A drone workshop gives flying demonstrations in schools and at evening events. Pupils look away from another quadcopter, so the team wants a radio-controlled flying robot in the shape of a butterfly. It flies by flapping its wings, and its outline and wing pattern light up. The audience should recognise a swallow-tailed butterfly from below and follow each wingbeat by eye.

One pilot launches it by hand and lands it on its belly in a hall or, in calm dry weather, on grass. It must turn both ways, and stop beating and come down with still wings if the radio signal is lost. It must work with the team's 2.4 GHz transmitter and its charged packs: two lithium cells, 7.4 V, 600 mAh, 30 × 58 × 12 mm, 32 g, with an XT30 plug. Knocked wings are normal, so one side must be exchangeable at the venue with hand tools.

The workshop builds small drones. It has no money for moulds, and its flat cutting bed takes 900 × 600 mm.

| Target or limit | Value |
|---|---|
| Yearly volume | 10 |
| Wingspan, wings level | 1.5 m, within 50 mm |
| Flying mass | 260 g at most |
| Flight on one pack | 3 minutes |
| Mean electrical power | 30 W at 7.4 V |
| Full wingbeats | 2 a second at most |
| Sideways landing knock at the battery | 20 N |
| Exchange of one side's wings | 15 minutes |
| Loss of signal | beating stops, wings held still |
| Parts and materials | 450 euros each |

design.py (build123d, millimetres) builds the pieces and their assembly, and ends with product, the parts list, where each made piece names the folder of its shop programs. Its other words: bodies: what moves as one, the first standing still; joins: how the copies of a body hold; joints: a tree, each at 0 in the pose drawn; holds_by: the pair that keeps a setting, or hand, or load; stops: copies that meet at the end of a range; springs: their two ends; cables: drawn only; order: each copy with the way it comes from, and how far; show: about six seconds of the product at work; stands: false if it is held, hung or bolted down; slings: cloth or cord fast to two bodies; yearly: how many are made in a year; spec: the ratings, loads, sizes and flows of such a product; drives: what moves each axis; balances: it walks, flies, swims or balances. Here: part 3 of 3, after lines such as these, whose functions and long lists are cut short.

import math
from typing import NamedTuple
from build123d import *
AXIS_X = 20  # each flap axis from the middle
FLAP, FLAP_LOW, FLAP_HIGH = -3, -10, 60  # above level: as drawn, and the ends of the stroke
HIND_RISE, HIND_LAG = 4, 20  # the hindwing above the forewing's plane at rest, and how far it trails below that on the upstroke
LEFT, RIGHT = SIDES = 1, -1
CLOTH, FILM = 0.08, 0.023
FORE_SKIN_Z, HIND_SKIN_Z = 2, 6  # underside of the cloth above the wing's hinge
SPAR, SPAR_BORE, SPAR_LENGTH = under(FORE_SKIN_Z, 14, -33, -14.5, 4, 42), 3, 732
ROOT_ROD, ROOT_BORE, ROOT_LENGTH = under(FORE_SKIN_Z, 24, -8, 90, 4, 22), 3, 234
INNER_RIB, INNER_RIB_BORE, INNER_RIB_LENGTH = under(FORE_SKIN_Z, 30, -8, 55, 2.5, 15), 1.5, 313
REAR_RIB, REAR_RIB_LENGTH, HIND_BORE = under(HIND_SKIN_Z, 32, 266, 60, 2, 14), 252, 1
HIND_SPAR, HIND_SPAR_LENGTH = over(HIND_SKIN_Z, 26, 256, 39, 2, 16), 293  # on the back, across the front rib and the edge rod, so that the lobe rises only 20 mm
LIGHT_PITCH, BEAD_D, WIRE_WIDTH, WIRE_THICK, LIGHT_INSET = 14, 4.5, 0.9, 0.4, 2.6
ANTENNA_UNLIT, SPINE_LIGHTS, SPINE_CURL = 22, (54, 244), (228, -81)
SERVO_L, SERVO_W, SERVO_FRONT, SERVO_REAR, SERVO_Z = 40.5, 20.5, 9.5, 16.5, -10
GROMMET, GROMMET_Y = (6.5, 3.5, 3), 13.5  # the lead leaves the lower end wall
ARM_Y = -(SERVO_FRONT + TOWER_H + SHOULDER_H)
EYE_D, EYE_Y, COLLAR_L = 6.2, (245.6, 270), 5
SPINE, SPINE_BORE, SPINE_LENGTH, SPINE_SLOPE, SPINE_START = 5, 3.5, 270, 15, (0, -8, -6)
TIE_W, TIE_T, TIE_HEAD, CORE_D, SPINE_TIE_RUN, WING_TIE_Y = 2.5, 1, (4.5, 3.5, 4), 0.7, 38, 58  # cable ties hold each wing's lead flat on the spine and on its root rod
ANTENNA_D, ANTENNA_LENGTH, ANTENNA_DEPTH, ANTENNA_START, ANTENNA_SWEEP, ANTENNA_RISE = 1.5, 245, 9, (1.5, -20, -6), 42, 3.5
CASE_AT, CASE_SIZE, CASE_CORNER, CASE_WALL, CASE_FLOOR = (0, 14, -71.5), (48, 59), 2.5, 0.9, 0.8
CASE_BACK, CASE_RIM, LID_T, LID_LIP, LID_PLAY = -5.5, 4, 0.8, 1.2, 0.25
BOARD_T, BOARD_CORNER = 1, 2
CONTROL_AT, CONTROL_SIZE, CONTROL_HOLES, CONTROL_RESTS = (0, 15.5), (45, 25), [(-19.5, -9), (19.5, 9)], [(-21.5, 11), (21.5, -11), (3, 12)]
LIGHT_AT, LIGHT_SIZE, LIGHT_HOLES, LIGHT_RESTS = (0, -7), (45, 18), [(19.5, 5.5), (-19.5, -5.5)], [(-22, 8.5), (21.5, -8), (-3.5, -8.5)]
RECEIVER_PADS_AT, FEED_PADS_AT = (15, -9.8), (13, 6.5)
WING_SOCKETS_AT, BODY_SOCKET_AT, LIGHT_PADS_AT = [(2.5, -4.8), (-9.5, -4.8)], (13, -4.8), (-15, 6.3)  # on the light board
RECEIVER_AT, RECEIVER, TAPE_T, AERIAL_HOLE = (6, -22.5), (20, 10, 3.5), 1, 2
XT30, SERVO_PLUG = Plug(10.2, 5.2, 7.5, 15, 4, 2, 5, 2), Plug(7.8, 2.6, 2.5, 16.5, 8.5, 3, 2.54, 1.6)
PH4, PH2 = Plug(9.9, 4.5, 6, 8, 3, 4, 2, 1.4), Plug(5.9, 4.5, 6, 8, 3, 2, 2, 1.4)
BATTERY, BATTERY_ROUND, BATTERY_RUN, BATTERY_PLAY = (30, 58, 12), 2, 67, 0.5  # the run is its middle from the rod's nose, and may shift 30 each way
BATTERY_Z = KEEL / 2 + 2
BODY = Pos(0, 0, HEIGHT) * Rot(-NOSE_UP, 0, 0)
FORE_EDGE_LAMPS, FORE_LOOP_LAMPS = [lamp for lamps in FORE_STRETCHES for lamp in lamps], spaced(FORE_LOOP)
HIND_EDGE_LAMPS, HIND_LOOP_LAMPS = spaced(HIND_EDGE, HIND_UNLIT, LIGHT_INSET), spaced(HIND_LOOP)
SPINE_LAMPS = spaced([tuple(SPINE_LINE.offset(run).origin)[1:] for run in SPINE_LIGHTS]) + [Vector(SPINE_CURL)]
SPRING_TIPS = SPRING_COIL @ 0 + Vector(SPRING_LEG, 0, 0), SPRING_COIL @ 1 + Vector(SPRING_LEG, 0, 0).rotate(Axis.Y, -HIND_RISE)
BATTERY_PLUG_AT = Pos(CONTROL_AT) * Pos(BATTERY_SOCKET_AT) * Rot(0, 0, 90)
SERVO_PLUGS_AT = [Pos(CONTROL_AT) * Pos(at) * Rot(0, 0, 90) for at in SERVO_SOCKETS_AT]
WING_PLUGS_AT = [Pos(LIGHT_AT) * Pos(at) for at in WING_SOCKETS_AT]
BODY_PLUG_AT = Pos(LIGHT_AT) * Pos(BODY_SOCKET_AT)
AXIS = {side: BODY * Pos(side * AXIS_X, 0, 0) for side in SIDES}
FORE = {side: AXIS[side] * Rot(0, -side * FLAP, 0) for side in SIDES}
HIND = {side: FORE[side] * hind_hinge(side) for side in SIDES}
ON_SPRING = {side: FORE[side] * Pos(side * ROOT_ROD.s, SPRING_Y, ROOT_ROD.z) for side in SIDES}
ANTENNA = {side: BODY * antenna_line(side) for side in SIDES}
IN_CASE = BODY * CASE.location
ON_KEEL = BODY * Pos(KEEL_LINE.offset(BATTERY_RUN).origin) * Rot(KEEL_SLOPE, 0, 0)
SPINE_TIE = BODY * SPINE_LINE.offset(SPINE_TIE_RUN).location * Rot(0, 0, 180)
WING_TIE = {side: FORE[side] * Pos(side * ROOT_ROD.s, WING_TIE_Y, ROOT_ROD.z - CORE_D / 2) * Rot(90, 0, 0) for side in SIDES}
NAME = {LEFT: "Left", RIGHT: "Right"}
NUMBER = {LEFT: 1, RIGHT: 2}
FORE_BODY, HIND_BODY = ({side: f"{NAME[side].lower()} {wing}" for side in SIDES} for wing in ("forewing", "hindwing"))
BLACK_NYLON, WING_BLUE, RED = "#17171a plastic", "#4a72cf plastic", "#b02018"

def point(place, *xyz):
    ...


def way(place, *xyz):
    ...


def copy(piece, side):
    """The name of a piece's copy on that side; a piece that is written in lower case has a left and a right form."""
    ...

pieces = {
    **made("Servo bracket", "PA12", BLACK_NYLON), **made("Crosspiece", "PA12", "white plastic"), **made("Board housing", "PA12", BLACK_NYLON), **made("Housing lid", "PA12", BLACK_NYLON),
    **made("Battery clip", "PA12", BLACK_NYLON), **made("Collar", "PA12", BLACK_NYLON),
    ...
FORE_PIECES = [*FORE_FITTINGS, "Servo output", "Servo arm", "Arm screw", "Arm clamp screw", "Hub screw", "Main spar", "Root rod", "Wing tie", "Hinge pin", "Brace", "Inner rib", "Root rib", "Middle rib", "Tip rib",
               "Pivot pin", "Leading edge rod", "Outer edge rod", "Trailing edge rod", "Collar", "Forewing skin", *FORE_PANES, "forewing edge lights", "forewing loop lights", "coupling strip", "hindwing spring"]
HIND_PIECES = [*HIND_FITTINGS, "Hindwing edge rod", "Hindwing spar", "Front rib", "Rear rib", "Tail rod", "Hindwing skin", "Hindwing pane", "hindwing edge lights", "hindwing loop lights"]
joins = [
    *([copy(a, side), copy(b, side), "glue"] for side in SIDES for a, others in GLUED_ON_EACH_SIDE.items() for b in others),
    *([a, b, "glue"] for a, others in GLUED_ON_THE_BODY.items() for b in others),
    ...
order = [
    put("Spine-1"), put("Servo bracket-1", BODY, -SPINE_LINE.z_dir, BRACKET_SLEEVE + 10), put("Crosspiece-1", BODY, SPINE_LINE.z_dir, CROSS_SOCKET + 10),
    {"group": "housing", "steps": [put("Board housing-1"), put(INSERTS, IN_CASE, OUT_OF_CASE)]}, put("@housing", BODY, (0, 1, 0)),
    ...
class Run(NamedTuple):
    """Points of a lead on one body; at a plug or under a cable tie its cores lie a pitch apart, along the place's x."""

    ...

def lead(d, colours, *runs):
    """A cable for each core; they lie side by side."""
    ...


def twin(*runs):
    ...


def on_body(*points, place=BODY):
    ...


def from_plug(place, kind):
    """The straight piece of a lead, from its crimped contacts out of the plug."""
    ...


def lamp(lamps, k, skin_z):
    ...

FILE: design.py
def wing_cables(side):
    flip = lambda points: [(side * x, y, z) for x, y, z in points]
    fore = lambda *points: Run(FORE_BODY[side], FORE[side], flip(points))
    hind = lambda *points: Run(HIND_BODY[side], HIND[side], flip(points))
    splice, k = (34, 76, 0.8), NUMBER[side] - 1  # the soldered joint is glued to the cloth, and drawn as meeting wires
    round_case = {LEFT: [(18, 21, -81), (19, 29, -66), (12, 37, -44)], RIGHT: [(17, 0, -83), (13, -16, -78), (-4, -20, -74), (-17, -6, -70), (-17, 16, -60), (-11, 35, -44)]}[side]
    on_spine = Run("body", SPINE_TIE * Rot(0, 0, 90), [(0, side * (SPINE + CORE_D) / 2, run * TIE_W) for run in (2, 1, -1, -2)], CORE_D)
    on_root_rod = Run(FORE_BODY[side], WING_TIE[side], [(0, -ROOT_ROD.d / 2, run * TIE_W) for run in (2, 1, -1, -2)], CORE_D)
    to_servo = {LEFT: [(25, 15, -47), (25, 14, -41)], RIGHT: [(25, 20, -46), (21, 22, -39), (4, 22, -37), (-10, 19, -42), (-18, 15, -42)]}[side]
    grommet = SERVO_Z - SERVO_L / 2 - GROMMET[2]
    return [
        *lead(1.3, ["orange", RED, "brown"], from_plug(SERVO_PLUGS_AT[k], SERVO_PLUG), on_body(*to_servo, *((side * AXIS_X, GROMMET_Y, grommet - run) for run in (3, 0)))),
        *lead(CORE_D, ["black"] * PH4.poles, from_plug(WING_PLUGS_AT[k], PH4), on_body(*round_case, (side * 7, 39, -25)), on_spine, on_body(*flip([(7, 20, -8), (13, 23, -1), (AXIS_X - 1, 31, 1)])),
              fore((7, 38, -3), (19, 44, -4.5)), on_root_rod, fore((28, 70, -2.5), splice)),
        *twin(fore(splice, (40, 50, 0), (45, 14, -1.6), (52, -10, -1.6), (54, -36, -4.6), (49, -52, -4), lamp(FORE_EDGE_LAMPS, 0, FORE_SKIN_Z))),
        *twin(fore(splice, (60, 74, 0), (85, 70, -1.6), (104, 68, 0), lamp(FORE_LOOP_LAMPS, 19, FORE_SKIN_Z))),
        *twin(fore(splice, (31, 110, 1), (30, 156, 0), (30, 190, 1), (30, 206, 1.2), (30, 217, 5), (29, 230, 9), (24, 240, 12)),
              hind((4, 250, 11), (18, 249, 10.5), (36, 252, 6), (52, 257.5, 5.3), (70, 258.5, 5.3), (150, 260, 5.3), lamp(HIND_EDGE_LAMPS, 0, HIND_SKIN_Z))),
        *twin(hind(lamp(HIND_EDGE_LAMPS, -1, HIND_SKIN_Z), (50, 303, 3.6), (68, 301, 3.6), lamp(HIND_LOOP_LAMPS, 0, HIND_SKIN_Z))),
        *twin(on_body(SPINE_FEED, (7, 28, -23), (side * 2 + 1, 12, -23), (side * 3.5, 0, -20), (side * 5, -15, -15), (side * 11, -28, -11)),
              on_body((side * ANTENNA_UNLIT, 0, -(ANTENNA_D + BEAD_D) / 2), place=ANTENNA[side])),
    ]


def under_boards(start, end):
    """Three wires that are soldered to a row of pads under the boards; they are drawn side by side to the middle pad"""
    a, b = Vector(start), Vector(end)
    low = lambda t: (*tuple(a + (b - a) * t)[:2], -BOARD_T - 2)
    return lead(0.7, ["white", RED, "black"], on_body(tuple(a), low(0.2), low(0.8), tuple(b), place=IN_CASE))


def pad(board_at, at):
    return board_at[0] + at[0], board_at[1] + at[1], -BOARD_T


SPINE_FEED = (SPINE / 2 + CLOTH + BEAD_D / 2, SPINE_LAMPS[0].X, SPINE_LAMPS[0].Y)
RECEIVER_MID = CASE_BACK + CASE_FLOOR + TAPE_T + RECEIVER[2] / 2

# Rails
#   7.4 V, 9.5 A peak and 4 A mean: battery, red and black 20 AWG leads, XT30, 10 A fuse, then a MOSFET to the servos and the light board; the main switch or the plug cuts both drives.
#   3.3 V, 0.1 A: regulator on the controller, fed from the main switch ahead of the MOSFET, for the processor, the gyroscope and the receiver.
#   3.3 V, 0.85 A: step-down converter on the light board; each wing branch has a resettable fuse and a resistor, and the amber branch's resistor bears a short.
# Loads and inputs
#   Each servo, 4.5 A at its limit, with its own driver and encoder: a three-core 22 AWG lead (7.4 V, ground, pulse) to its header on the controller.
#   Receiver: a three-core lead (3.3 V, ground, PPM) under the boards; on loss of signal the processor parks the wings in a V.
#   Gyroscope, on the controller: the processor holds the pitch by the stroke's mean angle, whose rise puts the thrust higher and the nose down.
#   Light board: a three-core lead (7.4 V, ground, enable) from the controller, whose processor drives the enable high, and blinks the lights below 3.5 V a cell.
#   Low battery: below 3.2 V a cell the beat stops, and radio and servos stay on to glide and steer. Only at rest on the ground does the processor open the MOSFET, until it is switched off.
#   Each side's strings: a four-core lead (plus; blue, cyan and violet returns) that loops across the flap axis between two ties, and twin wires on from a splice at the wing's root.
#   Spine and antennae: a twin wire from the body light plug to the spine's first lamp, and on to each antenna.
#   Wingbeat, pitch, parking and warning are the work of the processor's firmware, which is not given here
cables = [
    *lead(1.8, ["black", RED], from_plug(BATTERY_PLUG_AT, XT30), on_body((28, -9, -52), (35, -24, -68), (27, -27, -91)),
          on_body((9, BATTERY[1] / 2 + 7, BATTERY_Z + 9), (9, BATTERY[1] / 2, BATTERY_Z + 8), place=ON_KEEL)),
    *wing_cables(LEFT), *wing_cables(RIGHT),
    *twin(from_plug(BODY_PLUG_AT, PH2), on_body((15, 33, -80), (9, 44, -50), (7, 44, -28), SPINE_FEED)),
    *under_boards((RECEIVER_AT[0] + 7, RECEIVER_AT[1] + RECEIVER[1] / 2, RECEIVER_MID - 0.6), pad(CONTROL_AT, RECEIVER_PADS_AT)),
    *under_boards(pad(CONTROL_AT, FEED_PADS_AT), pad(LIGHT_AT, LIGHT_PADS_AT)),
    *lead(0.8, ["grey"], on_body(*((RECEIVER_AT[0] + RECEIVER[0] / 2 + run, RECEIVER_AT[1], RECEIVER_MID) for run in (0, 40)), place=IN_CASE)),  # the receiver's aerial
]

WING_LIFT, LIFT_RUN, HIND_LIFT, HIND_LIFT_RUN = 2.5, 320, 0.8, 170  # newtons on each wing in the downstroke, and where along spar and rear rib they act
RIB_SHARE, RIB_RUN, HIND_SPAR_SHARE = 0.7, 220, 0.6
LANDING = 20  # newtons sideways on the keel rod at the battery: 1.5 m/s stopped in 15 mm
FLAP_JOINT, HIND_JOINT = ({side: f"{NAME[side].lower()} {axis}" for side in SIDES} for axis in ("flap", "hindwing pivot"))


def spring_tip(leg, side):
    tip = SPRING_TIPS[leg]
    return point(ON_SPRING[side], side * tip.X, tip.Y, tip.Z)


def beat(left, right, lag, seconds):
    """Both flap angles above level, and how far the hindwings trail."""
    return {"move": {FLAP_JOINT[LEFT]: left - FLAP, FLAP_JOINT[RIGHT]: right - FLAP, **{HIND_JOINT[side]: -lag for side in SIDES}}, "seconds": seconds}


def stroke(left_top, right_top):
    return [beat((left_top + FLAP_LOW) / 2, (right_top + FLAP_LOW) / 2, HIND_LAG, 0.25), beat(left_top, right_top, 0, 0.25), beat(FLAP_LOW, FLAP_LOW, 0, 0.5)]


product = {
    "name": "Lit butterfly ornithopter",
    "yearly": 10,
    "pieces": pieces,
    "bodies": {"body": ["Spine-1"], **{FORE_BODY[side]: [copy(piece, side) for piece in FORE_PIECES] for side in SIDES},
               **{HIND_BODY[side]: [copy(piece, side) for piece in HIND_PIECES] for side in SIDES}},
    "joins": joins,
    # The wings also twist under the air's load, which makes the thrust, and the tails droop; all are drawn flat and stiff
    "joints": [
        *({"name": FLAP_JOINT[side], "type": "hinge", "on": "body", "moves": FORE_BODY[side], "at": point(AXIS[side], 0, ARM_Y, 0), "axis": way(BODY, 0, -side, 0),
           "range": [FLAP_LOW - FLAP, FLAP_HIGH - FLAP]} for side in SIDES),
        *({"name": HIND_JOINT[side], "type": "hinge", "on": FORE_BODY[side], "moves": HIND_BODY[side], "at": point(HIND[side], 0, EYE_Y[0], 0), "axis": way(BODY, 0, -side, 0),
           "range": [-HIND_LAG, 0], "holds_by": "load"} for side in SIDES)],  # air and inertia swing it against its spring
    "stops": [{"joint": HIND_JOINT[side], "at": 0, "between": [copy("hindwing hub", side), copy("corner connector", side)]} for side in SIDES],
    "springs": [{"copy": copy("hindwing spring", side), "from": [FORE_BODY[side], spring_tip(0, side)], "to": [HIND_BODY[side], spring_tip(1, side)]} for side in SIDES],
    "slings": [[copy("coupling strip", side), FORE_BODY[side], HIND_BODY[side]] for side in SIDES],
    # A full stroke at 1.5 Hz asks 0.6 N m r.m.s., a fifth of stall and 2 W in the winding, and with the wing's inertia 1.1 N m at 310 deg/s.
    # At that speed the servo gives 1.7 N m at 7.4 V and 1.3 at 6.4 V; its current limit sets the peak. Faster beats are shorter
    "drives": [{"joint": FLAP_JOINT[side], "by": [copy("Servo case", side), copy("Servo output", side)], "rated": 0.9, "peak": 2, "speed": 750} for side in SIDES],
    "cables": cables,
    "order": order,
    "show": [{"light": True, "seconds": 0.6}, *stroke(FLAP_HIGH, FLAP_HIGH), *stroke(FLAP_HIGH, FLAP_HIGH), *stroke(25, FLAP_HIGH), *stroke(FLAP_HIGH, 25), beat(12, 12, 0, 0.8), beat(FLAP, FLAP, 0, 0.6)],
    "balances": True,
    "stands": False,
    "spec": {"size": [1500, None, None], "volts": 7.4, "watts": 30, "run_hours": 0.05, "grams": 260,
             "loads": [{"on": copy("Main spar", side), "newtons": WING_LIFT, "way": way(FORE[side], 0, 0, 1), "at": point(FORE[side], *SPAR.mirrored(side).at(LIFT_RUN))} for side in SIDES]
             + [{"on": copy("Rear rib", side), "newtons": HIND_LIFT, "way": way(HIND[side], 0, 0, 1), "at": point(HIND[side], *REAR_RIB.mirrored(side).at(HIND_LIFT_RUN))} for side in SIDES]
             + [{"on": copy("Inner rib", side), "newtons": RIB_SHARE, "way": way(FORE[side], 0, 0, 1), "at": point(FORE[side], *INNER_RIB.mirrored(side).at(RIB_RUN))} for side in SIDES]
             + [{"on": copy("Hindwing spar", side), "newtons": HIND_SPAR_SHARE, "way": way(HIND[side], 0, 0, 1), "at": point(HIND[side], *HIND_SPAR.mirrored(side).at(HIND_LIFT_RUN))} for side in SIDES]
             + [{"on": "Keel rod-1", "newtons": LANDING, "way": [1, 0, 0], "at": point(ON_KEEL, 0, 0, 0)}]},
}
